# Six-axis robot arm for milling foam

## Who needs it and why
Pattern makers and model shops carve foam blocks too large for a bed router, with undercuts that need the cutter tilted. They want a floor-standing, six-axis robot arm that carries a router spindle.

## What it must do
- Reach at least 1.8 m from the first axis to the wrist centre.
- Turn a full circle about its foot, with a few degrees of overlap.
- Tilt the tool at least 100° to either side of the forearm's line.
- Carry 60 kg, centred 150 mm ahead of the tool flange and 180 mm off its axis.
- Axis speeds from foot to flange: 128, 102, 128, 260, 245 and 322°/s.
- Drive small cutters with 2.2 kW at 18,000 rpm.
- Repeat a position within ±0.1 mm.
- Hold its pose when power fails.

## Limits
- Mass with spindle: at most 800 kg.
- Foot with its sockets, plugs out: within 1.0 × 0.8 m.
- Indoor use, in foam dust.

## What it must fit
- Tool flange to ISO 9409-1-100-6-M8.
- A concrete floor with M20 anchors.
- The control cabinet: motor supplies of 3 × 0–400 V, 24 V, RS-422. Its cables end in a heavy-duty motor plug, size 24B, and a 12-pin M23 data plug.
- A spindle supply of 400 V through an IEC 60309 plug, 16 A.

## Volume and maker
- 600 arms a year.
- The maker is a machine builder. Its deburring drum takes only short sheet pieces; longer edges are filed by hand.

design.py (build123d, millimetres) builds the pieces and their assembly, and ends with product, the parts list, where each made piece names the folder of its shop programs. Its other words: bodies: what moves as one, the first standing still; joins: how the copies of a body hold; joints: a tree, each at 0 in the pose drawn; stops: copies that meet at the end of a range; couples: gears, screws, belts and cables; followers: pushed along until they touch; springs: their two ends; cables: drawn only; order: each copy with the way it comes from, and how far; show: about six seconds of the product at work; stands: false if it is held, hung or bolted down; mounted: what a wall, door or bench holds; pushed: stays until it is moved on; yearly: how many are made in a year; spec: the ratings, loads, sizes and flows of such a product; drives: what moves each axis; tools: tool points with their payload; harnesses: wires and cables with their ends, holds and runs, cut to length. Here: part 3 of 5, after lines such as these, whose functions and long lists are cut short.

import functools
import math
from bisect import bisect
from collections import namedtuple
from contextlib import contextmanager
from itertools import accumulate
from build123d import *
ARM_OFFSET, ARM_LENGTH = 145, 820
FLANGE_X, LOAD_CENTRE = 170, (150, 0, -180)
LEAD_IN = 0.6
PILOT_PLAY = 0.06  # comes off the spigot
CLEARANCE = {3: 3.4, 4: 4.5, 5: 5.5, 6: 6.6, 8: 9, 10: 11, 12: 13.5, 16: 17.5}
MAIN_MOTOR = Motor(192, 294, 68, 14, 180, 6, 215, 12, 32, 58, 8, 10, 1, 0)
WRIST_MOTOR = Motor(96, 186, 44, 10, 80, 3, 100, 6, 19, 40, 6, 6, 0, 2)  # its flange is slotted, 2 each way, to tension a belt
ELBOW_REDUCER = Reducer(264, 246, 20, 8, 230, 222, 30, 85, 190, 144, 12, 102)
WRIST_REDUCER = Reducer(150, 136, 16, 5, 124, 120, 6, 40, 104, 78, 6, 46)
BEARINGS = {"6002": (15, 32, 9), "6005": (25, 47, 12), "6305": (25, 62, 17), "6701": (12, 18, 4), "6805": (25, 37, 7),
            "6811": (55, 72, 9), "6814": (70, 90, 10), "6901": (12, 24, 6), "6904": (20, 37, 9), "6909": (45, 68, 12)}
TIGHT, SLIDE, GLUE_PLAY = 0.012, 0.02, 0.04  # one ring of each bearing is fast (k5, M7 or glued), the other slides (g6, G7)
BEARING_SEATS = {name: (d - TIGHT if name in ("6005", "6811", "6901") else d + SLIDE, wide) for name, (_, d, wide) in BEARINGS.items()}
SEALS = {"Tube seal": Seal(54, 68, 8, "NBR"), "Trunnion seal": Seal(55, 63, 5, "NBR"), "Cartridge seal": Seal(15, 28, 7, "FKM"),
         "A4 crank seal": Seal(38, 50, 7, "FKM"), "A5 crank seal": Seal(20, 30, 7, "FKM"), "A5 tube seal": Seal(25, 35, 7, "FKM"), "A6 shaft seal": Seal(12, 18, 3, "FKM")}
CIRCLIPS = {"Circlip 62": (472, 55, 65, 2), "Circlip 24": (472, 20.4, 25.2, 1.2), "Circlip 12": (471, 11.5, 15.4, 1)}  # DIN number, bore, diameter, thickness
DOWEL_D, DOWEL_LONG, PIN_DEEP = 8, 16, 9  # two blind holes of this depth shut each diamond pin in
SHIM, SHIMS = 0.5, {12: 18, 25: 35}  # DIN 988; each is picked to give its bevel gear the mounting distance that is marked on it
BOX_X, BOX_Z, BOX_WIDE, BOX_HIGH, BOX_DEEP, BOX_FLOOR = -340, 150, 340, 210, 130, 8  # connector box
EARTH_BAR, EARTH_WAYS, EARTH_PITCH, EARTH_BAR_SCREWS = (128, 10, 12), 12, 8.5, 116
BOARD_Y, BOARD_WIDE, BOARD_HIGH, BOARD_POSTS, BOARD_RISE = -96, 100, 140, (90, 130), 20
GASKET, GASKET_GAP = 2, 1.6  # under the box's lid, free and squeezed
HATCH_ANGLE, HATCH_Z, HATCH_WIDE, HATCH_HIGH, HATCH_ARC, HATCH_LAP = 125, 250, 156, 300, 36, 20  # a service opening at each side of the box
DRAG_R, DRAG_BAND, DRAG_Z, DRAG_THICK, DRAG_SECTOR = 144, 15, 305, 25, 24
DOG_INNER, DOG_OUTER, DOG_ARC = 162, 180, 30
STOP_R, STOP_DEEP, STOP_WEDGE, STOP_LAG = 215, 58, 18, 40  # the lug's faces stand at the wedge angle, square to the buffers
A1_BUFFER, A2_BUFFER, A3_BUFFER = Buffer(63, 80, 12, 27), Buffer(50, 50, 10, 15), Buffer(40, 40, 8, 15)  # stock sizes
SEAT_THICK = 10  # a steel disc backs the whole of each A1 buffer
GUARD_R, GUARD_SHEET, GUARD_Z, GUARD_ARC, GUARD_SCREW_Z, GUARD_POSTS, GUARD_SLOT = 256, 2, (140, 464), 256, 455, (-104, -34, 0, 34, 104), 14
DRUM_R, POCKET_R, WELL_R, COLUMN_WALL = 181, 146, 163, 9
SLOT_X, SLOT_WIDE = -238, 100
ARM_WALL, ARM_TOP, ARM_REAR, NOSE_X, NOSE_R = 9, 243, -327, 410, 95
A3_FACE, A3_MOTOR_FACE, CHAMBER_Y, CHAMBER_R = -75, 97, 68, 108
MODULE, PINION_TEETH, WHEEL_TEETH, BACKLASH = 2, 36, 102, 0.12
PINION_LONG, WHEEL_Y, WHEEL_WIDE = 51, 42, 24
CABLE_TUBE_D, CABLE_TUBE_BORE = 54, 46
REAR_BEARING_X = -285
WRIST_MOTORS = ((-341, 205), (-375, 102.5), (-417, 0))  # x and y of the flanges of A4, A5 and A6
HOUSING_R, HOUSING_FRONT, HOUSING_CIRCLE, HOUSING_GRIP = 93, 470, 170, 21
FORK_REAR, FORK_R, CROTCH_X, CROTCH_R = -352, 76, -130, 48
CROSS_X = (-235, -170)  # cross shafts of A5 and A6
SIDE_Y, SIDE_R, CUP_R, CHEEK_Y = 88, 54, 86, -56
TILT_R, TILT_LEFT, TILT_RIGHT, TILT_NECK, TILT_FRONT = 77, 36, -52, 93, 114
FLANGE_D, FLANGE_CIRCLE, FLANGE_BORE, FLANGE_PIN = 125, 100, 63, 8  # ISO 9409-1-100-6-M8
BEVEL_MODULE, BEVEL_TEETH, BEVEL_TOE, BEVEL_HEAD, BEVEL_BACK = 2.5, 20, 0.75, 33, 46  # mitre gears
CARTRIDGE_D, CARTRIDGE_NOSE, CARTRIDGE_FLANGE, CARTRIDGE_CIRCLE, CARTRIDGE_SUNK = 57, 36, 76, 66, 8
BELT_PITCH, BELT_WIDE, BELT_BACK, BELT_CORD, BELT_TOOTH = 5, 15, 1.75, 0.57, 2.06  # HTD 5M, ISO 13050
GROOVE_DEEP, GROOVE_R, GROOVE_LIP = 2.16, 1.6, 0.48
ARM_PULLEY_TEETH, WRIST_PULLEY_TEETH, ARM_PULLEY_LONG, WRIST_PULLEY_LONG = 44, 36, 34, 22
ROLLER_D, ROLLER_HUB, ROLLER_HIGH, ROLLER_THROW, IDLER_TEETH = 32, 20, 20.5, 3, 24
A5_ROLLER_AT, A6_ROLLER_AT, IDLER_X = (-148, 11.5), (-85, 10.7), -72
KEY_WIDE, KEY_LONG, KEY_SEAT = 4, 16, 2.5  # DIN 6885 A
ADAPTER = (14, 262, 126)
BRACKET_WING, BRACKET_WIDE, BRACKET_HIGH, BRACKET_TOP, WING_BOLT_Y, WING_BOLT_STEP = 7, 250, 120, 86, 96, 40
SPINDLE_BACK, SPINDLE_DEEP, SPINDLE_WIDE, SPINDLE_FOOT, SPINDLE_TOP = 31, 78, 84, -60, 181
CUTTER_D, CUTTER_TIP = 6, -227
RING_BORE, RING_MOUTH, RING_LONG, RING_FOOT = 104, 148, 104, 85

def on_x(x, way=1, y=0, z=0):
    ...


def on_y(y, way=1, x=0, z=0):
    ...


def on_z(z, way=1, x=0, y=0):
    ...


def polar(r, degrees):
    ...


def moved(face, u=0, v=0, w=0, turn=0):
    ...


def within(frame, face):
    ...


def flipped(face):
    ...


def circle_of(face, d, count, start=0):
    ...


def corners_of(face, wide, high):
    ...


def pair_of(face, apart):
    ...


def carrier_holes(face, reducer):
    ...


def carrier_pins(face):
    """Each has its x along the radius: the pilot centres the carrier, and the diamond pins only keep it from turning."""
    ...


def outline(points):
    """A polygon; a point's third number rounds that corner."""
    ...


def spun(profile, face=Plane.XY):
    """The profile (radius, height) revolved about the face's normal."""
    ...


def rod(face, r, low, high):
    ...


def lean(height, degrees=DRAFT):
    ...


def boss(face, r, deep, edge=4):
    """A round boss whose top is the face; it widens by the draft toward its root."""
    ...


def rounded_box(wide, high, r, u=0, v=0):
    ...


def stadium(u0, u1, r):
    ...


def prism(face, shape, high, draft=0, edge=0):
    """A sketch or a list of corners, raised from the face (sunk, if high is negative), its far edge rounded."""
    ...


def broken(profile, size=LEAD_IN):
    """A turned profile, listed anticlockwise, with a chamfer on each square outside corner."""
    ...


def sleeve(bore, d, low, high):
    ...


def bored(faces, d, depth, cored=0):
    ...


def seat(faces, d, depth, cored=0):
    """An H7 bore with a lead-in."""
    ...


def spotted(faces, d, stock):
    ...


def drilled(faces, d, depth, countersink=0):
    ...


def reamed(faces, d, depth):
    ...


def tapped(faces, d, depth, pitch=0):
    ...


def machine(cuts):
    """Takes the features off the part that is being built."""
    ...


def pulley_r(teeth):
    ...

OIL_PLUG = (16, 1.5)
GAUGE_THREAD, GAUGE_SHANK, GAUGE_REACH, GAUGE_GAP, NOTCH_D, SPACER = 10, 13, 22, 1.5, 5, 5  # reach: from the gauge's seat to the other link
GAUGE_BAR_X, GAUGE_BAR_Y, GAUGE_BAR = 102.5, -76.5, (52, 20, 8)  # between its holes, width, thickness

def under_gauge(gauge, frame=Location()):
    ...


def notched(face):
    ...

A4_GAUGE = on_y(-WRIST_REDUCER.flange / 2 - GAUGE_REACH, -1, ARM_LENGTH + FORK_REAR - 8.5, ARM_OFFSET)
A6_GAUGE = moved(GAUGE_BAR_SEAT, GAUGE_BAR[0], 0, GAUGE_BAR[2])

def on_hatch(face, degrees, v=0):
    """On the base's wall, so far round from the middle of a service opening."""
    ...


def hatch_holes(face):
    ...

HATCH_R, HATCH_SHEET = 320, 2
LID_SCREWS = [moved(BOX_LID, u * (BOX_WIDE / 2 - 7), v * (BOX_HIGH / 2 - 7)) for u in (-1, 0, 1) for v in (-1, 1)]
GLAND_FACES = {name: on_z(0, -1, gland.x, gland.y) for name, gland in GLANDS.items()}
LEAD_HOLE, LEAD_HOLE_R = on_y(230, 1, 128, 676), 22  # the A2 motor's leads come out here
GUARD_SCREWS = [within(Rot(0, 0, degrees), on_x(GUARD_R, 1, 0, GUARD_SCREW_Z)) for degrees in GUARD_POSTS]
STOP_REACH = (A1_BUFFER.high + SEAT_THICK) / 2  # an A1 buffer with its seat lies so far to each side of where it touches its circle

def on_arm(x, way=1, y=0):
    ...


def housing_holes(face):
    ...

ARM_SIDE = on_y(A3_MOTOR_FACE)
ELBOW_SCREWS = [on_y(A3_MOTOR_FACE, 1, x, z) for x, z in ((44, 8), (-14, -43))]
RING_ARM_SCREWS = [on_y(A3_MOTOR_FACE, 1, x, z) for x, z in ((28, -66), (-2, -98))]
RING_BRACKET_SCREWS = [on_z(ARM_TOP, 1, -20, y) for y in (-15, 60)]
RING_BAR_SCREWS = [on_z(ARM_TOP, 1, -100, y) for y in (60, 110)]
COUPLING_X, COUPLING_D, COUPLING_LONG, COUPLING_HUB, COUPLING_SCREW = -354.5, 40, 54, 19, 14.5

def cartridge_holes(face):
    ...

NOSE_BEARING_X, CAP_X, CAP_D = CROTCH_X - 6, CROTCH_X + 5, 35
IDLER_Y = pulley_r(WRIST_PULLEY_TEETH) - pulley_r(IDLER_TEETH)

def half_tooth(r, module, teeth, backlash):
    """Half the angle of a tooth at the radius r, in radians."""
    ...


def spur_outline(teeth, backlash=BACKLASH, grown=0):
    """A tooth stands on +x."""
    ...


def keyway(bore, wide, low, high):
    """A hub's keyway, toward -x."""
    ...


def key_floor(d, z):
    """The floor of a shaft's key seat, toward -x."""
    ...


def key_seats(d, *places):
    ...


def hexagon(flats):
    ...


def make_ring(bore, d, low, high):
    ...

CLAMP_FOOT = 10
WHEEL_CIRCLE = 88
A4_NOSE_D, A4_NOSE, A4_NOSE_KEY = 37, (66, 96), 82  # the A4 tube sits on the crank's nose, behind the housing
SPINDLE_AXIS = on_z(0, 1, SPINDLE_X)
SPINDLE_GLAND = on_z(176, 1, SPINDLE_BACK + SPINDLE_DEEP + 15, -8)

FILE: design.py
def make_spindle_nose():
    with BuildPart() as nose:
        add(spun([(15.05, -106), (35, -106), (36, -76), (38.5, -74), (38.5, SPINDLE_FOOT), (15.05, SPINDLE_FOOT)], SPINDLE_AXIS))
    return nose.part


def make_spindle_cap():
    with BuildPart() as cap:
        add(spun([(15.2, -125), (25, -125, 2), (25, -114), (35, -114, 2), (35, -106), (15.2, -106)], SPINDLE_AXIS))
    return cap.part


def make_spindle_grille():
    top = SPINDLE_AXIS.offset(SPINDLE_TOP - 2)
    with BuildPart() as grille:
        add(prism(top, rounded_box(SPINDLE_DEEP + 1, SPINDLE_WIDE + 1, 4), 3))
        add([prism(moved(top, 0, v), stadium(abs(v) / 2 - 28, 28 - abs(v) / 2, 2.5), 3) for v in range(-27, 28, 9)], mode=Mode.SUBTRACT)
    return grille.part


def make_spindle_gland():
    with BuildPart() as gland:
        add(prism(SPINDLE_GLAND.offset(-26), hexagon(19), 5))
        add(spun([(0, -22), (9, -22), (9, 0, 4), (0, 0)], SPINDLE_GLAND))
    return gland.part


def make_spindle_shaft():
    with BuildPart() as shaft:
        add(spun([(0, -128), (7, -128), (7, -143), (10.2, -166), (12.5, -166), (12.5, -150), (15, -150), (15, SPINDLE_FOOT + 0.1), (21.5, SPINDLE_FOOT + 0.1),
                  (21.5, 125), (21.95, 125), (21.95, 140), (8, 140), (8, 156), (32, 156), (32, 172), (0, 172)], SPINDLE_AXIS))
    return shaft.part


def make_collet_nut():
    with BuildPart() as nut:
        add(spun([(7, -173), (13, -173), (19, -168), (19, -151, 1), (12.5, -151), (12.5, -169), (10.5, -169), (7, -171)]))
        add([rod(slot, 3, -175, -158) for slot in circle_of(Plane.XY, 40, 6)], mode=Mode.SUBTRACT)
    return nut.part


def make_collet():
    """ER20, DIN 6499."""
    with BuildPart() as collet:
        add(spun([(CUTTER_D / 2 - 0.02, -173), (7, -173), (7, -171), (10.5, -169), (10.2, -166), (7, -143), (CUTTER_D / 2 - 0.02, -143)]))
        for k, slit in enumerate(range(0, 360, 45)):
            add(prism(moved(on_z(-177 + 8 * (k % 2)), turn=slit), rounded_box(12, 0.6, 0.1, 7), 30), mode=Mode.SUBTRACT)
    return collet.part


def make_cutter():
    with BuildPart() as cutter_bit:
        add(spun([(0, CUTTER_TIP), (CUTTER_D / 2, CUTTER_TIP, 2.5), (CUTTER_D / 2, -130), (0, -130)]))
        add([rod(flute, 1.8, CUTTER_TIP, CUTTER_TIP + 32) for flute in circle_of(Plane.XY, CUTTER_D + 0.6, 2)], mode=Mode.SUBTRACT)
    return cutter_bit.part


# ================================================================ dress pack and sockets
def make_guide_ring():
    """A trumpet in its split holder; z = 0 under the foot, the ring's axis along x."""
    axis, half, bore, mouth = on_x(0, 1, 0, RING_FOOT), RING_LONG / 2, RING_BORE / 2, RING_MOUTH / 2
    side = [(bore, 14, 50), (mouth - 7, half, 7), (mouth, half, 1.5), (mouth, half - 7), (bore + 12, 20), (mouth - 2, 19, 2)]
    with BuildPart() as ring:
        add(spun([*side, *((r, -z, *rest) for r, z, *rest in side[::-1])], axis))
        add(prism(Plane.XY, rounded_box(36, 44, 5), 22))
        add([prism(on_x(-15, 1, y, z), rounded_box(wide, high, 4), 30) for y, z, wide, high in ((mouth + 2, RING_FOOT, 22, 30), (-mouth, RING_FOOT, 14, 22), (0, RING_FOOT + mouth, 26, 20))])
        add([spun(sleeve(2 * mouth - 8, 2 * mouth + 3, x - 1.5, x + 1.5), axis) for x in (-12, 12)])  # ribs
        add(rod(on_x(0, 1, mouth + 7, RING_FOOT + 6), 2, -19, 19))  # pin of the latch
        add([prism(on_y(side * (mouth + 5), side, 0, RING_FOOT), rounded_box(40, 1.5, 0.3), 12) for side in (1, -1)], mode=Mode.SUBTRACT)  # seam
        add(rod(Plane.XY, 5, -20, 0))
    return ring.part


EYE_RISE, EYE_SCREWS = 68, 96


def make_eye():
    """An empty conduit holder; z = 0 under the foot, its axis along y."""
    with BuildPart() as eye:
        add(prism(Plane.XY, rounded_box(EYE_SCREWS + 16, 30, 4), CLAMP_FOOT))
        add(prism(on_y(15, -1), [(-40, 1), (40, 1), (40, 30), (52, EYE_RISE - 6, 20), (52, EYE_RISE + 50, 49), (-52, EYE_RISE + 50, 49), (-52, EYE_RISE - 6, 20), (-40, 30)], 30))
        add(rod(on_y(0, 1, 0, EYE_RISE), 28, -20, 20), mode=Mode.SUBTRACT)
        add([prism(on_y(side * 15, side, 0, EYE_RISE), rounded_box(120, 1, 0.2), -1.5) for side in (1, -1)], mode=Mode.SUBTRACT)  # seam
        for hole in pair_of(Plane.XY, EYE_SCREWS):
            add([rod(hole, CLEARANCE[6] / 2, 0, CLAMP_FOOT), rod(hole, 5.5, CLAMP_FOOT, 120)], mode=Mode.SUBTRACT)
    return eye.part


CEE_LONG, CEE_TAIL = 86, 92


def make_cee_plug():
    with BuildPart() as plug:
        add(spun([(0, 0), (29, 0), (28, 42, 8), (19, 62), (18, CEE_LONG, 5), (0, CEE_LONG)]))
    return plug.part


def make_cee_collar():
    with BuildPart() as collar:
        add(spun([(0, -28), (38, -28, 3), (38, 0, 3), (0, 0)]))
        add(prism(on_z(-24), rounded_box(30, 22, 4, 0, 40), 20))  # hinge of the flap
        add([prism(rib, rounded_box(6, 5, 1.5), -20) for rib in circle_of(on_z(-4), 76, 8, 22.5)])  # grip ribs
    return collar.part


def make_cee_coupler():
    with BuildPart() as coupler:
        add(spun([(0, -CEE_TAIL), (15, -CEE_TAIL, 4), (17, -70), (27, -50, 8), (28, -28), (0, -28)]))
    return coupler.part


ELBOW_BEND, CONDUIT_BORE, CONDUIT_ROOT, CONDUIT_D, CONDUIT_PITCH, CONDUIT_SOCKET = 44, 36, 19.5, 43, 7, 13
ELBOW_WAY = Vector(-0.1, 0, 1).normalized()
ELBOW_END = Plane(Vector(0, A3_MOTOR_FACE + 6 + ELBOW_BEND, 0) + ELBOW_WAY * (ELBOW_BEND + 26), x_dir=(0, 1, 0), z_dir=ELBOW_WAY)
CONDUIT_PATH = [ELBOW_END.offset(-CONDUIT_SOCKET).origin, ELBOW_END.offset(78).origin, Vector(-150, 165, 128)]


def make_cable_elbow():
    """In the forearm's frame."""
    start = Plane((0, A3_MOTOR_FACE + 6, 0), x_dir=ELBOW_WAY, z_dir=(0, 1, 0))
    with BuildPart() as elbow:
        with BuildSketch(start):
            Circle(CONDUIT_D / 2 + 5)
            Circle(CABLE_TUBE_BORE / 2 - 1, mode=Mode.SUBTRACT)
        revolve(axis=Axis(start.origin + ELBOW_WAY * ELBOW_BEND, start.y_dir), revolution_arc=90)
        add(spun([(CABLE_TUBE_BORE / 2 - 1, -26), (CONDUIT_D / 2 + 5, -26), (CONDUIT_D / 2 + 5, 0, 2),
                  (CONDUIT_D / 2, 0), (CONDUIT_D / 2, -CONDUIT_SOCKET), (CONDUIT_BORE / 2, -CONDUIT_SOCKET)], ELBOW_END))
        add(spun([(31, 0), (35, 0), (35, 6, 2), (CABLE_TUBE_BORE / 2 - 1, 6), (CABLE_TUBE_BORE / 2 - 1, 3), (31, 3)], ARM_SIDE))
        for hole in ELBOW_SCREWS:
            ear = Plane(hole.origin, x_dir=ARM_SIDE.origin - hole.origin, z_dir=hole.z_dir)
            add(prism(ear, [(-7, -7, 6), (12.5, -7), (12.5, 7), (-7, 7, 6)], 5))
            add(rod(hole, CLEARANCE[5] / 2, 0, 5), mode=Mode.SUBTRACT)
    return elbow.part


def conduit_line():
    with BuildLine() as line:
        FilletPolyline(*CONDUIT_PATH, radius=62)
    return line.wire()

def make_arm_conduit():
    line = conduit_line()
    with BuildPart() as conduit:
        with BuildSketch(ELBOW_END.offset(-CONDUIT_SOCKET)):
            Circle(CONDUIT_ROOT)
            Circle(CONDUIT_BORE / 2, mode=Mode.SUBTRACT)
        sweep(path=line)
        shares = [(s + 2.2) / line.length for s in range(0, int(line.length) - 5, CONDUIT_PITCH)]
        add([spun(sleeve(CONDUIT_BORE + 1.5, CONDUIT_D + 0.04, -1.8, 1.8), Plane(line @ t, z_dir=line % t)) for t in shares])
    return conduit.part


GRIP_HOLES = ((-8, 18), (11, 12.5))  # place and size; pressed into the tube, they close on the motor cores and the resolver cables


def make_cable_grip():
    with BuildPart() as grip:
        add(rod(Plane.XY, CABLE_TUBE_BORE / 2 + 0.5, 0, 16))
        add([rod(on_z(0, 1, x), d / 2, 0, 16) for x, d in GRIP_HOLES], mode=Mode.SUBTRACT)
    return grip.part


def make_earth_bar():
    """Each wire has a hole and a clamping screw of its own."""
    long, wide, high = EARTH_BAR
    with BuildPart() as bar:
        add(prism(Plane.XY, rounded_box(long, wide, 1), high))
        for way in GridLocations(EARTH_PITCH, 0, EARTH_WAYS, 1):
            add(boss(on_z(high + 4, 1, way.position.X), 3.4, 4, 0.8))
            add(rod(on_y(0, 1, way.position.X, high / 2), 2.6, -wide, wide), mode=Mode.SUBTRACT)
        with GridLocations(EARTH_BAR_SCREWS, 0, 2, 1):
            Hole(CLEARANCE[4] / 2)
    return bar.part


def make_grommet():
    """z = 0 in the middle of the column's wall."""
    r, wall = LEAD_HOLE_R, COLUMN_WALL / 2
    with BuildPart() as grommet:
        add(spun([(r - 2.5, -wall - 3, 2), (r + 5, -wall - 3, 2), (r + 5, -wall), (r, -wall), (r, wall), (r + 5, wall), (r + 5, wall + 3, 2), (r - 2.5, wall + 3, 2)]))
    return grommet.part


def make_blanking_plug():
    r = OIL_PLUG[0] / 2
    with BuildPart() as plug:
        add(spun([(0, -8), (r - 1, -8), (r, -7), (r, 0), (r + 2, 0), (r + 2, 3, 1), (0, 3)]))
        with BuildSketch(on_z(3)):
            RegularPolygon(4, 6, major_radius=False)
        extrude(amount=-5, mode=Mode.SUBTRACT)
    return plug.part


def make_tube_trumpet():
    """z = 0 on the cable tube's free end."""
    r = CABLE_TUBE_BORE / 2
    with BuildPart() as trumpet:
        add(spun([(r - 0.5, -16), (r + 0.09, -15), (r + 0.09, 0), (r + 11, 0), (r + 11, 14, 2), (r - 1.5, 14, 10), (r - 1.5, -10)]))
    return trumpet.part


MOTOR_SOCKET, MOTOR_SOCKET_SCREWS, DATA_SOCKET_D, DATA_SOCKET_SCREWS = (36, 112), (32, 130), 23, (26, 26)  # Han 24B and M23 cut-outs


def make_motor_socket():
    wide, high = MOTOR_SOCKET
    with BuildPart() as socket:
        add(prism(Plane.XY, rounded_box(wide + 9, high + 30, 4), 5))
        add(prism(Plane.XY, rounded_box(wide + 7, high + 7, 5), 29))
        add(prism(Plane.XY, rounded_box(wide - 2, high - 2, 3), -14))
        add(prism(on_z(29), rounded_box(wide - 1, high - 1, 3), -16), mode=Mode.SUBTRACT)
        add([rod(hole, CLEARANCE[4] / 2, 0, 5) for hole in corners_of(Plane.XY, *MOTOR_SOCKET_SCREWS)], mode=Mode.SUBTRACT)
    return socket.part


def make_data_socket():
    with BuildPart() as socket:
        add(prism(Plane.XY, rounded_box(35, 35, 4), 5))
        add(spun([(0, -12), (DATA_SOCKET_D / 2 - 0.3, -12), (DATA_SOCKET_D / 2 - 0.3, 24), (9, 24), (9, 8), (0, 8)]))
        add([rod(hole, CLEARANCE[4] / 2, 0, 5) for hole in corners_of(Plane.XY, *DATA_SOCKET_SCREWS)], mode=Mode.SUBTRACT)
    return socket.part


# ================================================================ turned pieces
# Profiles are (radius, height) about z, anticlockwise from the bore's lower end.
def spur_tip(teeth):
    return MODULE * (teeth + 2)


PINION_PROFILE = broken(sleeve(MAIN_MOTOR.shaft, spur_tip(PINION_TEETH), 0, PINION_LONG))


def make_input_pinion():
    with BuildPart() as pinion:
        add(spun(PINION_PROFILE))
        add(prism(on_z(-1), spur_outline(PINION_TEETH), PINION_LONG + 2), mode=Mode.INTERSECT)
        add(keyway(MAIN_MOTOR.shaft, MAIN_MOTOR.key, 0, PINION_LONG), mode=Mode.SUBTRACT)
    return pinion.part


WHEEL_R, WHEEL_BORE_R, WHEEL_HUB_R = spur_tip(WHEEL_TEETH) / 2, CABLE_TUBE_D / 2 + 3, round((BEARINGS["6814"][0] + TIGHT) / 2, 3)
WHEEL_SHOULDER = CHAMBER_Y - WHEEL_Y
WHEEL_WEB = 14
WHEEL_PROFILE = broken([
    (WHEEL_BORE_R, 3), (ELBOW_REDUCER.crank / 2, 3), (ELBOW_REDUCER.crank / 2, 0), (WHEEL_R, 0), (WHEEL_R, WHEEL_WIDE), (37, WHEEL_WIDE),
    (37, WHEEL_SHOULDER), (WHEEL_HUB_R, WHEEL_SHOULDER), (WHEEL_HUB_R, WHEEL_SHOULDER + 10), (WHEEL_BORE_R, WHEEL_SHOULDER + 10)])
WHEEL_BOLTS = circle_of(on_z(WHEEL_WEB), WHEEL_CIRCLE, 6)
WHEEL_CUTS = {"bolt seats": spotted(WHEEL_BOLTS, 11, WHEEL_WIDE - WHEEL_WEB), "bolt holes": drilled(WHEEL_BOLTS, CLEARANCE[6], WHEEL_WEB - 2.5)}


def make_centre_wheel():
    with BuildPart() as wheel:
        add(spun(WHEEL_PROFILE))
        add(prism(on_z(-1), spur_outline(WHEEL_TEETH), 50), mode=Mode.INTERSECT)
        machine(WHEEL_CUTS)
    return wheel.part


CABLE_TUBE_R, CABLE_TUBE_LONG = (CABLE_TUBE_D - PILOT_PLAY) / 2, A3_MOTOR_FACE - A3_FACE + ELBOW_REDUCER.output + 6
CABLE_TUBE_PROFILE = broken([(CABLE_TUBE_BORE / 2, -CABLE_TUBE_LONG), (CABLE_TUBE_R, -CABLE_TUBE_LONG), (CABLE_TUBE_R, 0), (30, 0), (30, 3), (CABLE_TUBE_BORE / 2, 3)])


def make_cable_tube():
    with BuildPart() as tube:
        add(spun(CABLE_TUBE_PROFILE))
    return tube.part


HOUSING_LONG = HOUSING_FRONT - NOSE_X
HOUSING_FLOOR = ARM_LENGTH + FORK_REAR - WRIST_REDUCER.output - NOSE_X
HOUSING_SEAL_R, HOUSING_SEAL_Z = SEALS["A4 crank seal"].d / 2, SEALS["A4 crank seal"].wide - 6
HOUSING_GAUGE = within(on_arm(NOSE_X).location.inverse(), A4_GAUGE.offset(-SPACER))
HOUSING_PROFILE = broken([
    (22, HOUSING_SEAL_Z), (HOUSING_SEAL_R, HOUSING_SEAL_Z), (HOUSING_SEAL_R, -6), (72 - PILOT_PLAY / 2, -6), (72 - PILOT_PLAY / 2, 0), (HOUSING_R - 2, 0), (HOUSING_R, 2), (HOUSING_R, HOUSING_LONG), (FORK_R + 1, HOUSING_LONG),
    (FORK_R + 1, HOUSING_FLOOR + 2), (WRIST_REDUCER.carrier / 2, HOUSING_FLOOR + 2), (WRIST_REDUCER.carrier / 2, HOUSING_FLOOR), (22, HOUSING_FLOOR)])
HOUSING_CUTS = {
    "carrier bolts": drilled(carrier_holes(on_z(HOUSING_FLOOR), WRIST_REDUCER), CLEARANCE[6], HOUSING_FLOOR + 6.5),
    "carrier pins": reamed(carrier_pins(on_z(HOUSING_FLOOR)), DOWEL_D, PIN_DEEP),
    "bolt seats": spotted(housing_holes(on_z(HOUSING_GRIP)), 11, HOUSING_LONG - HOUSING_GRIP),
    "forearm bolts": drilled(housing_holes(on_z(HOUSING_GRIP)), CLEARANCE[6], HOUSING_GRIP + 1),
    "gauge seat": spotted(HOUSING_GAUGE, 19, 2),
    "gauge thread": tapped(HOUSING_GAUGE, GAUGE_THREAD, 19),
}


def make_wrist_housing():
    with BuildPart() as housing:
        add(spun(HOUSING_PROFILE))
        machine(HOUSING_CUTS)
    return housing.part


FLANGE_THICK = FLANGE_X - TILT_FRONT - WRIST_REDUCER.output
FLANGE_PROFILE = broken([
    (0, -FLANGE_THICK), (WRIST_REDUCER.carrier / 2, -FLANGE_THICK), (WRIST_REDUCER.carrier / 2, -FLANGE_THICK - 3), (FLANGE_D / 2, -FLANGE_THICK - 3),
    (FLANGE_D / 2, 0), (FLANGE_BORE / 2, 0), (FLANGE_BORE / 2, -7), (0, -7)])
TOOL_SCREWS, TOOL_PIN = circle_of(Plane.XY, FLANGE_CIRCLE, 6), on_z(0, 1, 0, FLANGE_CIRCLE / 2)
FLANGE_BOLTS = carrier_holes(on_z(-8), WRIST_REDUCER)
FLANGE_CUTS = {
    "carrier bolt seats": spotted(FLANGE_BOLTS, 11, 8),
    "carrier bolts": drilled(FLANGE_BOLTS, CLEARANCE[6], FLANGE_THICK - 7),
    "tool threads": tapped(TOOL_SCREWS, 8, 11.5),
    "tool pin": reamed(TOOL_PIN, FLANGE_PIN, PIN_DEEP),
    "A6 notch": notched(under_gauge(A6_GAUGE, on_x(FLANGE_X).location.inverse())),
}


def make_tool_flange():
    with BuildPart() as flange:
        add(spun(FLANGE_PROFILE))
        machine(FLANGE_CUTS)
    return flange.part


PIN_D, PIN_TIP, PIN_TOP, PIN_GROOVE, PIN_CLIP = 4, GAUGE_GAP - GAUGE_REACH, 20, (3.2, 0.7), (3.2, 7, 0.6)  # DIN 6799
SPRING_FLOOR, SPRING_LONG, SPRING_FREE, SPRING_D, SPRING_WIRE = 1, 15, 20, 6, 0.5
PIN_CLIPS = (SPRING_FLOOR + SPRING_LONG, -GAUGE_SHANK - PIN_CLIP[2])
PIN_TRAVEL = GAUGE_GAP + (NOTCH_D - 1) / 2
GAUGE_FLATS, GAUGE_HEXAGON, PROBE_THREAD, PROBE_NOSE = 16, (2, 9), (14, 1), (11, 22)  # the probe, or else a cap, screws onto the nose
GAUGE_PROFILE = [(2.05, -GAUGE_SHANK), (4, -GAUGE_SHANK), (5, 1 - GAUGE_SHANK), (5, -2.5), (3.9, -2.5), (3.9, 0), (9, 0), (9, GAUGE_HEXAGON[1]),
                 (6.2, GAUGE_HEXAGON[1]), (6.2, PROBE_NOSE[0]), (7, PROBE_NOSE[0]), (7, PROBE_NOSE[1] - 1), (6, PROBE_NOSE[1]),
                 (4, PROBE_NOSE[1]), (4, SPRING_FLOOR), (2.05, SPRING_FLOOR)]
GAUGE_CAP_DEEP = 9
PIN_PROFILE = [(0, PIN_TIP), (0.5, PIN_TIP), (PIN_D / 2, PIN_TIP + 1.5), (PIN_D / 2, PIN_TOP - 0.4), (PIN_D / 2 - 0.4, PIN_TOP), (0, PIN_TOP)]


def make_gauge_cartridge():
    with BuildPart() as gauge:
        add(spun(GAUGE_PROFILE))
        with BuildSketch(on_z(GAUGE_HEXAGON[0])):
            Circle(GAUGE_FLATS)
            add(outline(hexagon(GAUGE_FLATS)), mode=Mode.SUBTRACT)
        extrude(amount=GAUGE_HEXAGON[1], mode=Mode.SUBTRACT)
    return gauge.part


def make_gauge_cap():
    """z = 0 on the end of the cartridge's nose."""
    with BuildPart() as cap:
        add(spun([(0, 0), (PROBE_THREAD[0] / 2, 0), (PROBE_THREAD[0] / 2, -GAUGE_CAP_DEEP), (8.5, -GAUGE_CAP_DEEP), (8.5, 2, 1), (0, 2)]))
    return cap.part


def make_gauge_pin():
    with BuildPart() as pin:
        add(spun(PIN_PROFILE))
        add([spun(sleeve(PIN_GROOVE[0], PIN_D + 1, 0, PIN_GROOVE[1]), on_z(z - 0.05)) for z in PIN_CLIPS], mode=Mode.SUBTRACT)
    return pin.part


def make_gauge_spring():
    return make_ring(SPRING_D - 2 * SPRING_WIRE, SPRING_D, 0, SPRING_LONG)


GAUGE_BAR_END = 9
GAUGE_BAR_CUTS = {"screw hole": drilled(on_z(GAUGE_BAR[2]), CLEARANCE[6], GAUGE_BAR[2] + 1), "gauge thread": tapped(on_z(GAUGE_BAR[2], 1, GAUGE_BAR[0]), GAUGE_THREAD, GAUGE_BAR[2] + 3)}


def make_gauge_bar():
    apart, wide, thick = GAUGE_BAR
    with BuildPart() as bar:
        with BuildSketch(), Locations((apart / 2, 0)):
            Rectangle(apart + 2 * GAUGE_BAR_END, wide)
        extrude(amount=thick)
        machine(GAUGE_BAR_CUTS)
    return bar.part


# ---------------------------------------------------------------- bevel gears; the cones' apex is the origin
# They are bought as ground Zerol pairs, for 14 m/s in oil. The slight curve of their teeth is left off
BEVEL_R = BEVEL_MODULE * BEVEL_TEETH / 2
BEVEL_CONE = BEVEL_R * math.sqrt(2)
BEVEL_TIP, BEVEL_ROOT = BEVEL_MODULE, -1.2 * BEVEL_MODULE


def on_back_cone(height, size=1):
    """Radius and z of a point of the back cone, so far above the pitch circle."""
    return round(size * (BEVEL_R + height / math.sqrt(2)), 2), round(size * (BEVEL_R - height / math.sqrt(2)), 2)


BEVEL_DISH = on_back_cone(BEVEL_TIP, BEVEL_TOE)[1]
BEVEL_RIM = [on_back_cone(BEVEL_TIP, BEVEL_TOE), on_back_cone(BEVEL_TIP), on_back_cone(-6), (on_back_cone(-6)[0], BEVEL_HEAD)]


def bevel_flank():
    """Points of one flank of the tooth gap on +x, on the back cone, from root to tip."""
    teeth, points = BEVEL_TEETH * math.sqrt(2), []
    for height in (BEVEL_ROOT, -2, -1.1, 0, 1, 2, BEVEL_TIP + 0.5):
        r, z = on_back_cone(height)
        angle = (math.pi / teeth - half_tooth(BEVEL_CONE + height, BEVEL_MODULE, teeth, BACKLASH / 2)) * math.sqrt(2)
        points.append(Vector(r * math.cos(angle), r * math.sin(angle), z))
    return points


def bevel_gaps():
    flank = [p / p.Z for p in bevel_flank()]
    gap = [*(Vector(p.X, -p.Y, 1) for p in flank), *flank[::-1]]
    tool = Solid.make_loft([Wire.make_polygon([p * z for p in gap]) for z in (12, BEVEL_HEAD - 2)], ruled=True)
    return [Rot(0, 0, 360 * k / BEVEL_TEETH) * tool for k in range(BEVEL_TEETH)]


SHAFT_FOOT, SHAFT_TIP, BEVEL_JOURNALS = 18, SIDE_Y + WRIST_PULLEY_LONG - 0.5, (round((15 + TIGHT) / 2, 3), 5.99)
PINION_KEY, PULLEY_KEY, CARTRIDGE_SEAL = (SHAFT_FOOT + CARTRIDGE_NOSE) / 2, SIDE_Y + 10, CARTRIDGE_NOSE + 11
BEVEL_SHAFT_PROFILE = broken([
    (0, SHAFT_FOOT), (BEVEL_JOURNALS[1], SHAFT_FOOT), (BEVEL_JOURNALS[1], CARTRIDGE_NOSE), (BEVEL_JOURNALS[0], CARTRIDGE_NOSE), (BEVEL_JOURNALS[0], SIDE_Y),
    (BEVEL_JOURNALS[1], SIDE_Y), (BEVEL_JOURNALS[1], SHAFT_TIP), (0, SHAFT_TIP)], 0.5)
BEVEL_SHAFT_CUTS = {**key_seats(12, PINION_KEY, PULLEY_KEY), "end threads": tapped([on_z(SHAFT_TIP), on_z(SHAFT_FOOT, -1)], 5, 11)}


def make_bevel_shaft():
    with BuildPart() as shaft:
        add(spun(BEVEL_SHAFT_PROFILE))
        machine(BEVEL_SHAFT_CUTS)
    return shaft.part


def set_screw_cuts(hub, bore, z):
    return {"set screw": tapped(on_x(hub / 2, 1, 0, z), 5, (hub - bore) / 2 + 2.5)}


BEVEL_HUBS = {12: 30, 25: 40}


def bevel_cuts(bore):
    return set_screw_cuts(BEVEL_HUBS[bore], bore, BEVEL_BACK - 7)


def bevel_gear(bore, hub, back):
    with BuildPart() as gear:
        add(spun(broken([(bore / 2, BEVEL_DISH), *BEVEL_RIM, (hub / 2, BEVEL_HEAD), (hub / 2, back - 1), (hub / 2 - 2, back), (bore / 2, back)], 0.5)))
        add(bevel_gaps(), mode=Mode.SUBTRACT)
        add(keyway(bore, KEY_WIDE, 0, back), mode=Mode.SUBTRACT)
    return gear.part


def make_bevel_pinion():
    return bevel_gear(12, 22, CARTRIDGE_NOSE - SHIM)


def make_bevel_wheel(bore):
    with BuildPart() as wheel:
        add(bevel_gear(bore, BEVEL_HUBS[bore], BEVEL_BACK - SHIM))
        machine(bevel_cuts(bore))
    return wheel.part


CARTRIDGE_SEAT, CARTRIDGE_JOURNAL = BEARING_SEATS["6002"][0] / 2, (BEARINGS["6811"][0] - SLIDE) / 2  # the centre cartridge's nose is the trunnion of A5
CARTRIDGE_PROFILE = broken([
    (CARTRIDGE_SEAT, CARTRIDGE_NOSE), (CARTRIDGE_JOURNAL, CARTRIDGE_NOSE), (CARTRIDGE_JOURNAL, -TILT_RIGHT), (CARTRIDGE_D / 2 - 0.01, -TILT_RIGHT),
    (CARTRIDGE_D / 2 - 0.01, SIDE_Y - CARTRIDGE_SUNK), (CARTRIDGE_FLANGE / 2, SIDE_Y - CARTRIDGE_SUNK), (CARTRIDGE_FLANGE / 2, SIDE_Y - 4), (22, SIDE_Y - 4), (22, SIDE_Y),
    (CARTRIDGE_SEAT, SIDE_Y), (CARTRIDGE_SEAT, SIDE_Y - 9), (14, SIDE_Y - 9), (14, CARTRIDGE_NOSE + 9), (CARTRIDGE_SEAT, CARTRIDGE_NOSE + 9)])
CARTRIDGE_CUTS = {"screw holes": drilled(cartridge_holes(on_z(SIDE_Y - 4)), CLEARANCE[4], 5)}


def make_bearing_cartridge():
    with BuildPart() as cartridge:
        add(spun(CARTRIDGE_PROFILE))
        machine(CARTRIDGE_CUTS)
    return cartridge.part


# ---------------------------------------------------------------- bought pulleys, belts and coupling; the two pulleys of a pair have their flanges on opposite sides
def pulley_teeth(teeth, low, high):
    with BuildPart() as rim:
        with BuildSketch(on_z(low)) as sketch:
            Circle(pulley_r(teeth))
            with PolarLocations(pulley_r(teeth) - GROOVE_DEEP + GROOVE_R, teeth):
                Circle(GROOVE_R, mode=Mode.SUBTRACT)
            fillet(sketch.vertices(), GROOVE_LIP)
        extrude(amount=high - low)
    return rim.part


PULLEY_HUBS, PULLEY_FACE = {19: 40, 25: 44, 45: 62}, 18


def arm_pulley_cuts(bore):
    return set_screw_cuts(PULLEY_HUBS[bore], bore, 8)


def make_arm_pulley(bore, bearing=None):
    r, hub, top, nose = pulley_r(ARM_PULLEY_TEETH), PULLEY_HUBS[bore] / 2, ARM_PULLEY_LONG, bore / 2 + 3
    deep = top - BEARINGS[bearing][2] - 2 if bearing else top
    with BuildPart() as pulley:
        add(spun(broken([(0, 0), (nose, 0), (nose, 2), (hub, 2), (hub, 14), (r + 3, 14), (r + 3, top - PULLEY_FACE), (0, top - PULLEY_FACE)], 0.4)))
        add(pulley_teeth(ARM_PULLEY_TEETH, top - PULLEY_FACE, top))
        add(keyway(bore, WRIST_MOTOR.key if bore == WRIST_MOTOR.shaft else KEY_WIDE, 0, deep), mode=Mode.SUBTRACT)
        machine({"bore": seat(on_z(0, -1), bore, deep), **arm_pulley_cuts(bore)})
        if bearing:  # the A4 pulley carries the A5 tube
            machine({"seat": seat(on_z(top), *BEARING_SEATS[bearing]), "shoulder": bored(on_z(top), bore - 4, top)})
    return pulley.part


def make_wrist_pulley():
    flange, top = pulley_r(WRIST_PULLEY_TEETH) + 2.5, WRIST_PULLEY_LONG
    with BuildPart() as pulley:
        add(spun(broken([(0, 0), (9.5, 0), (9.5, 1), (flange, 1), (flange, 3), (9.5, 3), (9.5, top), (0, top)], 0.4)))
        add(pulley_teeth(WRIST_PULLEY_TEETH, 3, 3 + PULLEY_FACE))
        add(keyway(12, KEY_WIDE, 0, top), mode=Mode.SUBTRACT)
        machine({"bore": seat([on_z(0, -1), on_z(top)], 12, top)})
    return pulley.part


def make_roller_hub(throw):
    """A key in the eccentric's socket turns it until the belt is tight, and its screw then clamps it."""
    r = ROLLER_HUB / 2
    with BuildPart() as hub:
        add(spun([(0, 0), (r + 1.5, 0), (r + 1.5, 1.9), (r, 1.9), (r, ROLLER_HIGH - 0.9), (r + 1.5, ROLLER_HIGH - 0.9), (r + 1.5, ROLLER_HIGH), (0, ROLLER_HIGH)]))
        add(rod(on_z(0, 1, throw), 3.1, 0, ROLLER_HIGH), mode=Mode.SUBTRACT)
        if throw:
            add(prism(on_z(ROLLER_HIGH, 1, -6), hexagon(4), -5), mode=Mode.SUBTRACT)
    return hub.part


def make_roller_shell(teeth=0):
    with BuildPart() as shell:
        add(pulley_teeth(teeth, 2, ROLLER_HIGH - 1) if teeth else rod(Plane.XY, ROLLER_D / 2, 2, ROLLER_HIGH - 1))
        Hole(ROLLER_HUB / 2 + 0.05)
    return shell.part


Wheel = namedtuple("Wheel", "x y r")  # r: to the land between the belt's teeth, negative for a roller on its back
ARM_WHEEL, WRIST_WHEEL, BACK_ROLLER = pulley_r(ARM_PULLEY_TEETH), pulley_r(WRIST_PULLEY_TEETH), -ROLLER_D / 2 - BELT_BACK
BELTS = {  # their wheels, anticlockwise
    "A4 belt": [Wheel(0, 0, ARM_WHEEL), Wheel(WRIST_MOTORS[0][1], 0, ARM_WHEEL)],
    "A5 belt": [Wheel(0, 0, ARM_WHEEL), Wheel(WRIST_MOTORS[1][1], 0, ARM_WHEEL)],
    "A5 wrist belt": [Wheel(0, 0, WRIST_WHEEL), Wheel(IDLER_X, IDLER_Y, pulley_r(IDLER_TEETH)), Wheel(*A5_ROLLER_AT, BACK_ROLLER), Wheel(CROSS_X[0], 0, WRIST_WHEEL)],
    "A6 wrist belt": [Wheel(0, 0, WRIST_WHEEL), Wheel(*A6_ROLLER_AT, BACK_ROLLER), Wheel(CROSS_X[1], 0, WRIST_WHEEL)]}


def belt_spans(wheels, out):
    """The ends of the straight spans, so far outside the land."""
    spans = []
    for a, b in zip(wheels, [*wheels[1:], wheels[0]]):
        way = Vector(b.x - a.x, b.y - a.y)
        normal = way.normalized().rotate(Axis.Z, -90 - math.degrees(math.asin((b.r - a.r) / way.length)))
        spans.append([Vector(wheel.x, wheel.y) + normal * (wheel.r + out) for wheel in (a, b)])
    return spans


def belt_line(wheels, out):
    spans = belt_spans(wheels, out)
    return Wire([edge for (a, b), (c, _) in zip(spans, [*spans[1:], spans[0]]) for edge in (Edge.make_line(a, b), Edge.make_tangent_arc(b, b - a, c))])


def make_belt(wheels):
    """The teeth that lie in the pulleys are left off"""
    teeth = [a + (b - a).normalized() * s + Vector(0, 0, BELT_TOOTH - 1.5).cross((b - a).normalized())
             for a, b in belt_spans(wheels, 0) for s in range(15, int((b - a).length) - 14, BELT_PITCH)]
    with BuildPart() as belt:
        with BuildSketch():
            make_face(belt_line(wheels, BELT_BACK).edges())
            make_face(belt_line(wheels, 0.02).edges(), mode=Mode.SUBTRACT)
            with Locations(*teeth):
                Circle(1.5)
        extrude(amount=BELT_WIDE / 2, both=True)
    return belt.part


COUPLING_SCREWS = [on_y(-3, -1, COUPLING_SCREW, z) for z in (COUPLING_HUB / 2, COUPLING_LONG - COUPLING_HUB / 2)]


def make_coupling():
    """Two slit clamping hubs with keyways, and a steel bellows between them."""
    far = COUPLING_LONG - COUPLING_HUB
    with BuildPart() as coupling:
        for bore, key_wide, low in ((12, KEY_WIDE, 0), (WRIST_MOTOR.shaft, WRIST_MOTOR.key, far)):
            add(spun(broken(sleeve(bore, COUPLING_D, low, low + COUPLING_HUB))))
            add([keyway(bore, key_wide, low, low + COUPLING_HUB), prism(on_z(low), [(0, -0.6), (25, -0.6), (25, 0.6), (0, 0.6)], COUPLING_HUB)], mode=Mode.SUBTRACT)
        folds = [(16 + 3 * (k % 2), z) for k, z in enumerate(range(COUPLING_HUB, far + 1, 2))]
        add(spun([*folds, *((r - 1, z) for r, z in folds[::-1])]))
        for hole in COUPLING_SCREWS:
            add(spun([(0, -20), (2, -20), (2, -3), (CLEARANCE[4] / 2, -3), (CLEARANCE[4] / 2, 0), (3.8, 0), (3.8, 20), (0, 20)], hole), mode=Mode.SUBTRACT)
    return coupling.part


# ---------------------------------------------------------------- the three nested drive shafts; z is the forearm's x
# Sealed ball bearings in the drawn tubes carry each inner shaft, so that none comes within half of its whirling speed.
# The two inner shafts go through their seals rear end first, with a thin fitting sleeve over the key seat, whose edges are broken.
# bands: from, to and diameter of what is ground to another size; track: of a seal's lip; tip: where the DIN 3760 lead-in cone begins
Shaft = namedtuple("Shaft", "d bore rear front keys bands track tip", defaults=[None, None])
CONE_ANGLE = 20
A4_PULLEY_X, A5_PULLEY_X = REAR_BEARING_X, REAR_BEARING_X - ARM_PULLEY_LONG
A4_REDUCER_X, A6_BEARING_X = ARM_LENGTH + FORK_REAR, ARM_LENGTH + NOSE_BEARING_X
A5_APEX, A6_APEX = (ARM_LENGTH + x for x in CROSS_X)
A6_CIRCLIPS = (A6_APEX - BEVEL_BACK, A6_BEARING_X)  # behind the bevel wheel and behind the nose bearing
A4_TUBE = Shaft(45, 36.4, A4_PULLEY_X - 19.5, A4_REDUCER_X - A4_NOSE[0], [A4_PULLEY_X - 10], [(A4_PULLEY_X, A4_PULLEY_X + 14, 45 + TIGHT)])
A5_TUBE = Shaft(25, BEARING_SEATS["6701"][0], A5_PULLEY_X - ARM_PULLEY_LONG, A5_APEX - 20, [A5_PULLEY_X - 12, A5_APEX - 34],
                [(A5_APEX - BEVEL_BACK - 19, A5_APEX - BEVEL_BACK, 25 + TIGHT)], A4_REDUCER_X + 3, 22.5)
A6_SHAFT = Shaft(12, 0, COUPLING_X - 20, A6_BEARING_X + 5.5, [COUPLING_X - 8.5, A6_APEX - 34],
                 [(x - 1.1, x, CIRCLIPS["Circlip 12"][1]) for x in A6_CIRCLIPS], A5_TUBE.front - 1, 10)
# The A6 shaft's four steady bearings and three spacer tubes slide into the sized bore of the A5 tube as one stack, between two snap rings.
A5_STEADY, STEADY_WIDE, STEADY_PITCH = 185, BEARINGS["6701"][2], 302
A6_STEADIES = [A5_TUBE.rear + 3 + k * STEADY_PITCH for k in range(4)]
SNAP_RING, SNAP_GROOVE = (15.4, 18.8, 1), 1.2  # bore, diameter, thickness; width
SNAP_RINGS = (A6_STEADIES[0] - SNAP_RING[2], A6_STEADIES[-1] + STEADY_WIDE)
SNAP_GROOVES = [(x + (SNAP_RING[2] - SNAP_GROOVE) / 2, x + (SNAP_RING[2] + SNAP_GROOVE) / 2, SNAP_RING[1]) for x in SNAP_RINGS]
STEADY_SPACER = (16, 17.94, 0, STEADY_PITCH - STEADY_WIDE)  # bore, diameter, ends
A4_KEYWAY = (A4_TUBE.front - 28, A4_TUBE.front)
A4_SOCKET = (A5_STEADY, A4_TUBE.front, A4_NOSE_D + GLUE_PLAY)  # ground out for the steady bearing and the crank's nose


def shaft_profile(shaft, grown=0, bands=(), sizing=0):
    """grown, sizing: the stock on the radius and in the bore; the cones keep their place."""
    r, bore = (shaft.d - SLIDE) / 2 + grown, shaft.bore / 2
    steps = [corner for low, high, d in bands for corner in ((r, low), (d / 2, low), (d / 2, high), (r, high))]
    if not shaft.tip:
        return [(bore, shaft.rear), (r, shaft.rear), *steps, (r, shaft.front), (bore, shaft.front)]
    cone, nose = lean(r - shaft.tip / 2, 90 - CONE_ANGLE), LEAD_IN + grown
    outside = [(shaft.tip / 2, shaft.rear), (r, round(shaft.rear + cone, 2)), *steps, (r, shaft.front - nose), (r - nose, shaft.front)]
    if not bore:
        return [(0, shaft.rear), *outside, (0, shaft.front)]
    mouth = LEAD_IN + sizing
    return [(bore - sizing, shaft.rear + mouth), (bore + LEAD_IN, shaft.rear), *outside, (bore + LEAD_IN, shaft.front), (bore - sizing, shaft.front - mouth)]


def make_drive_shaft(shaft):
    with BuildPart() as part:
        add(spun(shaft_profile(shaft, bands=shaft.bands)))
        machine(key_seats(shaft.d, *shaft.keys))
        if shaft.tip:
            with BuildSketch(key_floor(shaft.d, shaft.keys[0]).offset(KEY_SEAT)):
                SlotOverall(KEY_LONG + 2 * LEAD_IN, KEY_WIDE + 2 * LEAD_IN)
            extrude(amount=-2 * LEAD_IN, taper=45, mode=Mode.SUBTRACT)
    return part.part


def make_a4_tube():
    low, high, d = A4_SOCKET
    with BuildPart() as tube:
        add(make_drive_shaft(A4_TUBE))
        add(rod(Plane.XY, d / 2, low, high), mode=Mode.SUBTRACT)
        add(keyway(A4_NOSE_D, KEY_WIDE, *A4_KEYWAY), mode=Mode.SUBTRACT)
    return tube.part


def make_a5_tube():
    with BuildPart() as tube:
        add(make_drive_shaft(A5_TUBE))
        add([rod(Plane.XY, d / 2, low, high) for low, high, d in SNAP_GROOVES], mode=Mode.SUBTRACT)
    return tube.part


def make_steady_spacer():
    return make_ring(*STEADY_SPACER)


A6_SHAFT_CUTS = {"end thread": tapped(on_z(A6_SHAFT.front), 5, 11)}


def make_a6_shaft():
    with BuildPart() as shaft:
        add(make_drive_shaft(A6_SHAFT))
        machine(A6_SHAFT_CUTS)
    return shaft.part


# ================================================================ spindle mount; z = 0 on each piece's face toward the tool flange, y up
def wing_holes(face):
    return [moved(face, side * WING_BOLT_Y, k * WING_BOLT_STEP) for side in (1, -1) for k in (-1, 0, 1)]


ADAPTER_SPIGOT, ADAPTER_GRIP = 5, 5.5
ADAPTER_CUTS = {
    "screw seats": spotted([hole.offset(ADAPTER_GRIP) for hole in TOOL_SCREWS], 15, ADAPTER[0] - ADAPTER_GRIP),
    "screw holes": drilled([hole.offset(ADAPTER_GRIP) for hole in TOOL_SCREWS], CLEARANCE[8], ADAPTER_GRIP + 1),
    "wing bolts": drilled(wing_holes(on_z(ADAPTER[0])), CLEARANCE[8], ADAPTER[0] + 1),
    "pin": reamed(flipped(TOOL_PIN), FLANGE_PIN, PIN_DEEP),
}


def make_adapter_plate():
    thick, wide, high = ADAPTER
    with BuildPart() as plate:
        with BuildSketch():
            RectangleRounded(wide, high, 3)
        extrude(amount=thick)
        with BuildSketch():
            Circle((FLANGE_BORE - PILOT_PLAY) / 2)
        extrude(amount=-ADAPTER_SPIGOT)
        machine(ADAPTER_CUTS)
    return plate.part


BRACKET_THICK = SPINDLE_BACK - ADAPTER[0]
BRACKET_SCREWS = corners_of(on_z(7, -1, 0, 12), 56, 110)
BRACKET_OUTLINE = [(side * u, v, r) for side in (1, -1) for u, v, r in
                   [(BRACKET_WIDE / 2, SPINDLE_FOOT, 2), (BRACKET_WIDE / 2, SPINDLE_FOOT + BRACKET_HIGH, 2), (SPINDLE_WIDE / 2, SPINDLE_FOOT + BRACKET_HIGH, 7), (SPINDLE_WIDE / 2, BRACKET_TOP, 2)][::side]]
BRACKET_CUTS = {
    "screw seats": spotted(BRACKET_SCREWS, 11, 7),
    "spindle screws": drilled(BRACKET_SCREWS, CLEARANCE[6], BRACKET_THICK - 6),
    "wing bolts": drilled(wing_holes(on_z(0, -1)), CLEARANCE[8], BRACKET_WING + 1),
}


def make_spindle_bracket():
    with BuildPart() as bracket:
        add(prism(Plane.XY, BRACKET_OUTLINE, BRACKET_THICK))
        with BuildSketch(on_z(BRACKET_WING)), GridLocations(SPINDLE_WIDE + 100, 0, 2, 1):
            Rectangle(100, 200)
        extrude(amount=BRACKET_THICK, mode=Mode.SUBTRACT)
        machine(BRACKET_CUTS)
    return bracket.part


# ================================================================ ring bar and its posts
BAR_SIDE, BAR_START, BAR_END, BAR_MITRE, BAR_POST = 35, 40, 297, 56, 45
BAR_FACE = within(Pos(0, BAR_END, 0) * Rot(BAR_MITRE, 0, 0), on_y(0))
BAR_CUTS = {"screw holes": drilled([on_z(BAR_SIDE / 2, 1, 0, hole.origin.Y) for hole in RING_BAR_SCREWS], CLEARANCE[8], BAR_SIDE + 1), "ring thread": tapped(BAR_FACE, 10, 28)}
POST_PROFILE = broken(sleeve(CLEARANCE[8], 24, 0, BAR_POST))


def make_ring_bar():
    with BuildPart() as bar:
        with BuildSketch(on_y(BAR_START)):
            Rectangle(BAR_SIDE, BAR_SIDE)
        extrude(amount=BAR_END)
        split(bisect_by=BAR_FACE, keep=Keep.BOTTOM)
        machine(BAR_CUTS)
    return bar.part


def make_bar_post():
    with BuildPart() as post:
        add(spun(POST_PROFILE))
    return post.part


# ================================================================ sheet pieces
# Each is drawn flat; its bends (x of the middle, angle) run along y, and what lies before the first stays on z = 0.
Sheet = namedtuple("Sheet", "thick corners holes bends windows", defaults=[(), ()])
BEND_R, BEND_K = 1.5, 0.43  # in thicknesses


def spots(faces, d):
    return [(face.origin.X, face.origin.Y, d) for face in faces]


def bend_allowance(sheet, angle):
    return math.radians(abs(angle)) * (BEND_R + BEND_K) * sheet.thick


def bend_axis(sheet, x, angle):
    return Vector(x - bend_allowance(sheet, angle) / 2, 0, (1 + BEND_R if angle > 0 else -BEND_R) * sheet.thick)


def leg_place(sheet, leg):
    """Carries the flat's coordinates to where that leg lies once it is bent."""
    place = Location()
    for x, angle in sheet.bends[:leg]:
        axis = bend_axis(sheet, x, angle)
        place = place * Pos(axis) * Rot(0, -angle, 0) * Pos(-axis) * Pos(-bend_allowance(sheet, angle), 0, 0)
    return place


def blank_of(sheet):
    with BuildSketch() as blank:
        add(outline(sheet.corners) if isinstance(sheet.corners, list) else sheet.corners)
        for window in sheet.windows:
            add(outline(window), mode=Mode.SUBTRACT)
        for x, y, d in sheet.holes:
            with Locations((x, y)):
                Circle(d / 2, mode=Mode.SUBTRACT)
    return blank.sketch


def make_sheet(sheet):
    blank = blank_of(sheet)
    limits = [-1000, *(x + side * bend_allowance(sheet, angle) / 2 for x, angle in sheet.bends for side in (-1, 1)), 1000]
    zones = [blank & outline([(a, -1000), (b, -1000), (b, 1000), (a, 1000)]) for a, b in zip(limits, limits[1:])]
    with BuildPart() as part:
        for leg, zone in enumerate(zones[::2]):
            add(prism(Plane(leg_place(sheet, leg)), zone, sheet.thick))
        for leg, (zone, (x, angle)) in enumerate(zip(zones[1::2], sheet.bends)):
            box, place = zone.bounding_box(), leg_place(sheet, leg)
            edge = within(place, on_x(box.min.X)) * outline([(box.min.Y, 0), (box.max.Y, 0), (box.max.Y, sheet.thick), (box.min.Y, sheet.thick)])
            revolve(edge, Axis(bend_axis(sheet, x, angle), (0, -angle, 0)).located(place), abs(angle))
    return part.part


MOTOR_SOCKET_AT, DATA_SOCKET_AT = flipped(GLAND_FACES["Motor gland"]), on_z(0, 1, -96, 50)
CONNECTOR_PLATE = Sheet(
    5, rounded_box(BOX_WIDE + 4, BOX_HIGH + 4, 12), spots(LID_SCREWS, CLEARANCE[5]) + spots([DATA_SOCKET_AT], DATA_SOCKET_D),
    windows=[rounded_box(*MOTOR_SOCKET, 3, MOTOR_SOCKET_AT.origin.X, MOTOR_SOCKET_AT.origin.Y)])

SOCKET_SCREWS = [hole.offset(CONNECTOR_PLATE.thick) for hole in corners_of(MOTOR_SOCKET_AT, *MOTOR_SOCKET_SCREWS) + corners_of(DATA_SOCKET_AT, *DATA_SOCKET_SCREWS)]
CONNECTOR_PLATE_CUTS = {"socket threads": tapped(SOCKET_SCREWS, 4, CONNECTOR_PLATE.thick + 2)}
SLOT_ANGLE = Sheet(3, [(-16, -76, 4), (104, -76, 10), (104, 76, 10), (-16, 76, 4)], [(0, side * (SLOT_WIDE / 2 + 15), CLEARANCE[6]) for side in (1, -1)], [(27, 90)])
BELT_LID_PLATE = Sheet(3, rounded_box(56, 80, 8), [(0, side * 31, CLEARANCE[5]) for side in (1, -1)])
LID_GASKET = Sheet(GASKET, CONNECTOR_PLATE.corners, spots(LID_SCREWS, CLEARANCE[5]), windows=[rounded_box(BOX_WIDE - 28, BOX_HIGH - 28, 8)])
DRAG_BUFFERS = [within(Rot(0, 0, side * (STOP_LAG - STOP_WEDGE)), on_y(-side * STOP_REACH, side, STOP_R, DRAG_THICK / 2)) for side in (1, -1)]
DRAG_TOOTH = [(*polar(DOG_OUTER + 2, DRAG_SECTOR), 2), *((*tuple(moved(DRAG_BUFFERS[0], u).origin)[:2], r) for u, r in ((-A1_BUFFER.d / 2 - 9, 7), (A1_BUFFER.d / 2 - 1, 3)))]
DRAG_RING = Sheet(DRAG_THICK, Circle(DRAG_R + DRAG_BAND) + outline([(0, 0), *((x, -y, r) for x, y, r in DRAG_TOOTH), *DRAG_TOOTH[::-1]]), [(0, 0, 2 * DRAG_R + 0.5)])
DRAG_CUTS = {"buffer threads": tapped(DRAG_BUFFERS, A1_BUFFER.stud, A1_BUFFER.stud_long - SEAT_THICK + 3)}
BUFFER_SEAT = Sheet(SEAT_THICK, Circle(A1_BUFFER.d / 2), [(0, 0, A1_BUFFER.stud + 0.5)])
RING_BRACKET = Sheet(
    6, [(-45, -39, 6), (76, -39, 14), (76, 100, 3), (146, 100, 8), (146, 164, 8), (76, 164, 3), (76, 182, 10), (40, 182, 4), (40, 95, 3), (-45, 95, 6)],
    spots(RING_BRACKET_SCREWS, CLEARANCE[8]) + [(60, -18, 9), (60, 36, 9), (124, 134, CLEARANCE[10])], [(28, 90), (92, -110)])
RING_ARM = Sheet(  # x runs rearward from the A3 axis, y up
    8, [(-86, -178, 10), (-40, -178, 20), (60, -242, 30), (356, -242, 30), (410, -180, 14), (486, -180, 10), (486, -136, 10), (392, -136, 20), (336, -198, 20),
        (90, -198, 20), (18, -120, 20), (18, -52, 10), (-70, -52, 10)],
    [(-hole.origin.X, hole.origin.Z, CLEARANCE[8]) for hole in RING_ARM_SCREWS] + [(460, -158, CLEARANCE[10])], [(173, 90), (425, -48)])
EYE_AT = moved(on_z(RING_ARM.thick, 1, -60, -116), turn=83)
RING_ARM_CUTS = {"eye threads": tapped(pair_of(EYE_AT, EYE_SCREWS), 6, RING_ARM.thick + 2)}


def make_connector_plate():
    with BuildPart() as plate:
        add(make_sheet(CONNECTOR_PLATE))
        machine(CONNECTOR_PLATE_CUTS)
    return plate.part


def make_slot_cover():
    return make_sheet(SLOT_ANGLE)


def make_belt_lid():
    return make_sheet(BELT_LID_PLATE)


def make_lid_gasket():
    return make_sheet(LID_GASKET)


def make_trailing_stop():
    with BuildPart() as ring:
        add(make_sheet(DRAG_RING))
        machine(DRAG_CUTS)
    return ring.part


def make_service_cover():
    """Rolled to the base's wall; z = 0 in the middle of its inner face"""
    half = HATCH_HIGH / 2 + HATCH_LAP
    with BuildPart() as cover:
        edge = within(on_hatch(Plane.XY, -HATCH_ARC / 2).location, on_x(0)) * outline([(-half, 0), (half, 0), (half, HATCH_SHEET), (-half, HATCH_SHEET)])
        revolve(edge, Axis((0, 0, -HATCH_R), (0, 1, 0)), HATCH_ARC)
        fillet(cover.edges().sort_by(SortBy.LENGTH)[:4], HATCH_LAP / 2)
        add([rod(hole, CLEARANCE[5] / 2, -1, HATCH_SHEET + 1) for hole in hatch_holes(Plane.XY)], mode=Mode.SUBTRACT)
    return cover.part


def make_buffer_seat():
    return make_sheet(BUFFER_SEAT)


GUARD_CORNER, TRIM_WALL, TRIM_GRIP = 6, 1.6, 0.1


def make_loop_guard():
    """Rolled; slots take up the scatter of the cast posts"""
    low, high = GUARD_Z
    with BuildPart() as guard:
        with BuildSketch(Plane.XZ.rotated((0, 0, -GUARD_ARC / 2))):
            add(outline(sleeve(2 * GUARD_R, 2 * (GUARD_R + GUARD_SHEET), low, high)))
        revolve(axis=Axis.Z, revolution_arc=GUARD_ARC)
        fillet(guard.edges().sort_by(SortBy.LENGTH)[:4], GUARD_CORNER)
        for face, degrees in zip(GUARD_SCREWS, GUARD_POSTS):
            with BuildSketch(face):
                if degrees:
                    SlotOverall(GUARD_SLOT, CLEARANCE[5])
                else:
                    Circle(CLEARANCE[5] / 2)
            extrude(amount=2 * GUARD_SHEET, both=True, mode=Mode.SUBTRACT)
    return guard.part


def make_edge_trim():
    """It is pushed onto an end of the guard, which lies on +x; z = 0 at half its height"""
    half, inner, outer = (GUARD_Z[1] - GUARD_Z[0]) / 2, 2 * GUARD_R, 2 * (GUARD_R + GUARD_SHEET)
    with BuildPart() as trim:
        with BuildSketch(Plane.XZ):
            add(outline(sleeve(inner - 2 * TRIM_WALL, outer + 2 * TRIM_WALL, -half, half)))
        revolve(axis=Axis.Z, revolution_arc=2)
        add(rod(on_z(0, 1, GUARD_R + GUARD_SHEET / 2), GUARD_SHEET / 2 + TRIM_WALL + 0.4, -half, half))
        with BuildSketch(Plane.XZ):
            add(outline(sleeve(inner + 2 * TRIM_GRIP, outer - 2 * TRIM_GRIP, -half, half)))
        revolve(axis=Axis.Z, revolution_arc=3, mode=Mode.SUBTRACT)
    return trim.part


def make_ring_bracket():
    return make_sheet(RING_BRACKET)


def make_ring_arm():
    with BuildPart() as arm:
        add(make_sheet(RING_ARM))
        machine(RING_ARM_CUTS)
    return arm.part


# ================================================================ resolver board
BOARD_THICK = 1.6


def make_resolver_board():
    with BuildPart() as board:
        with BuildSketch():
            Rectangle(BOARD_WIDE, BOARD_HIGH)
            with GridLocations(*BOARD_POSTS, 2, 2):
                Circle(1.6, mode=Mode.SUBTRACT)
        extrude(amount=BOARD_THICK)
    return board.part


# ================================================================ list of pieces
ORANGE, BLACK = "#e8741c paint", "#161616 paint"
A356, AL6061, C45, GEAR_STEEL, S235 = "aluminium A356", "aluminium 6061-T6", "steel C45", "case-hardening steel 16MnCr5", "mild steel S235"
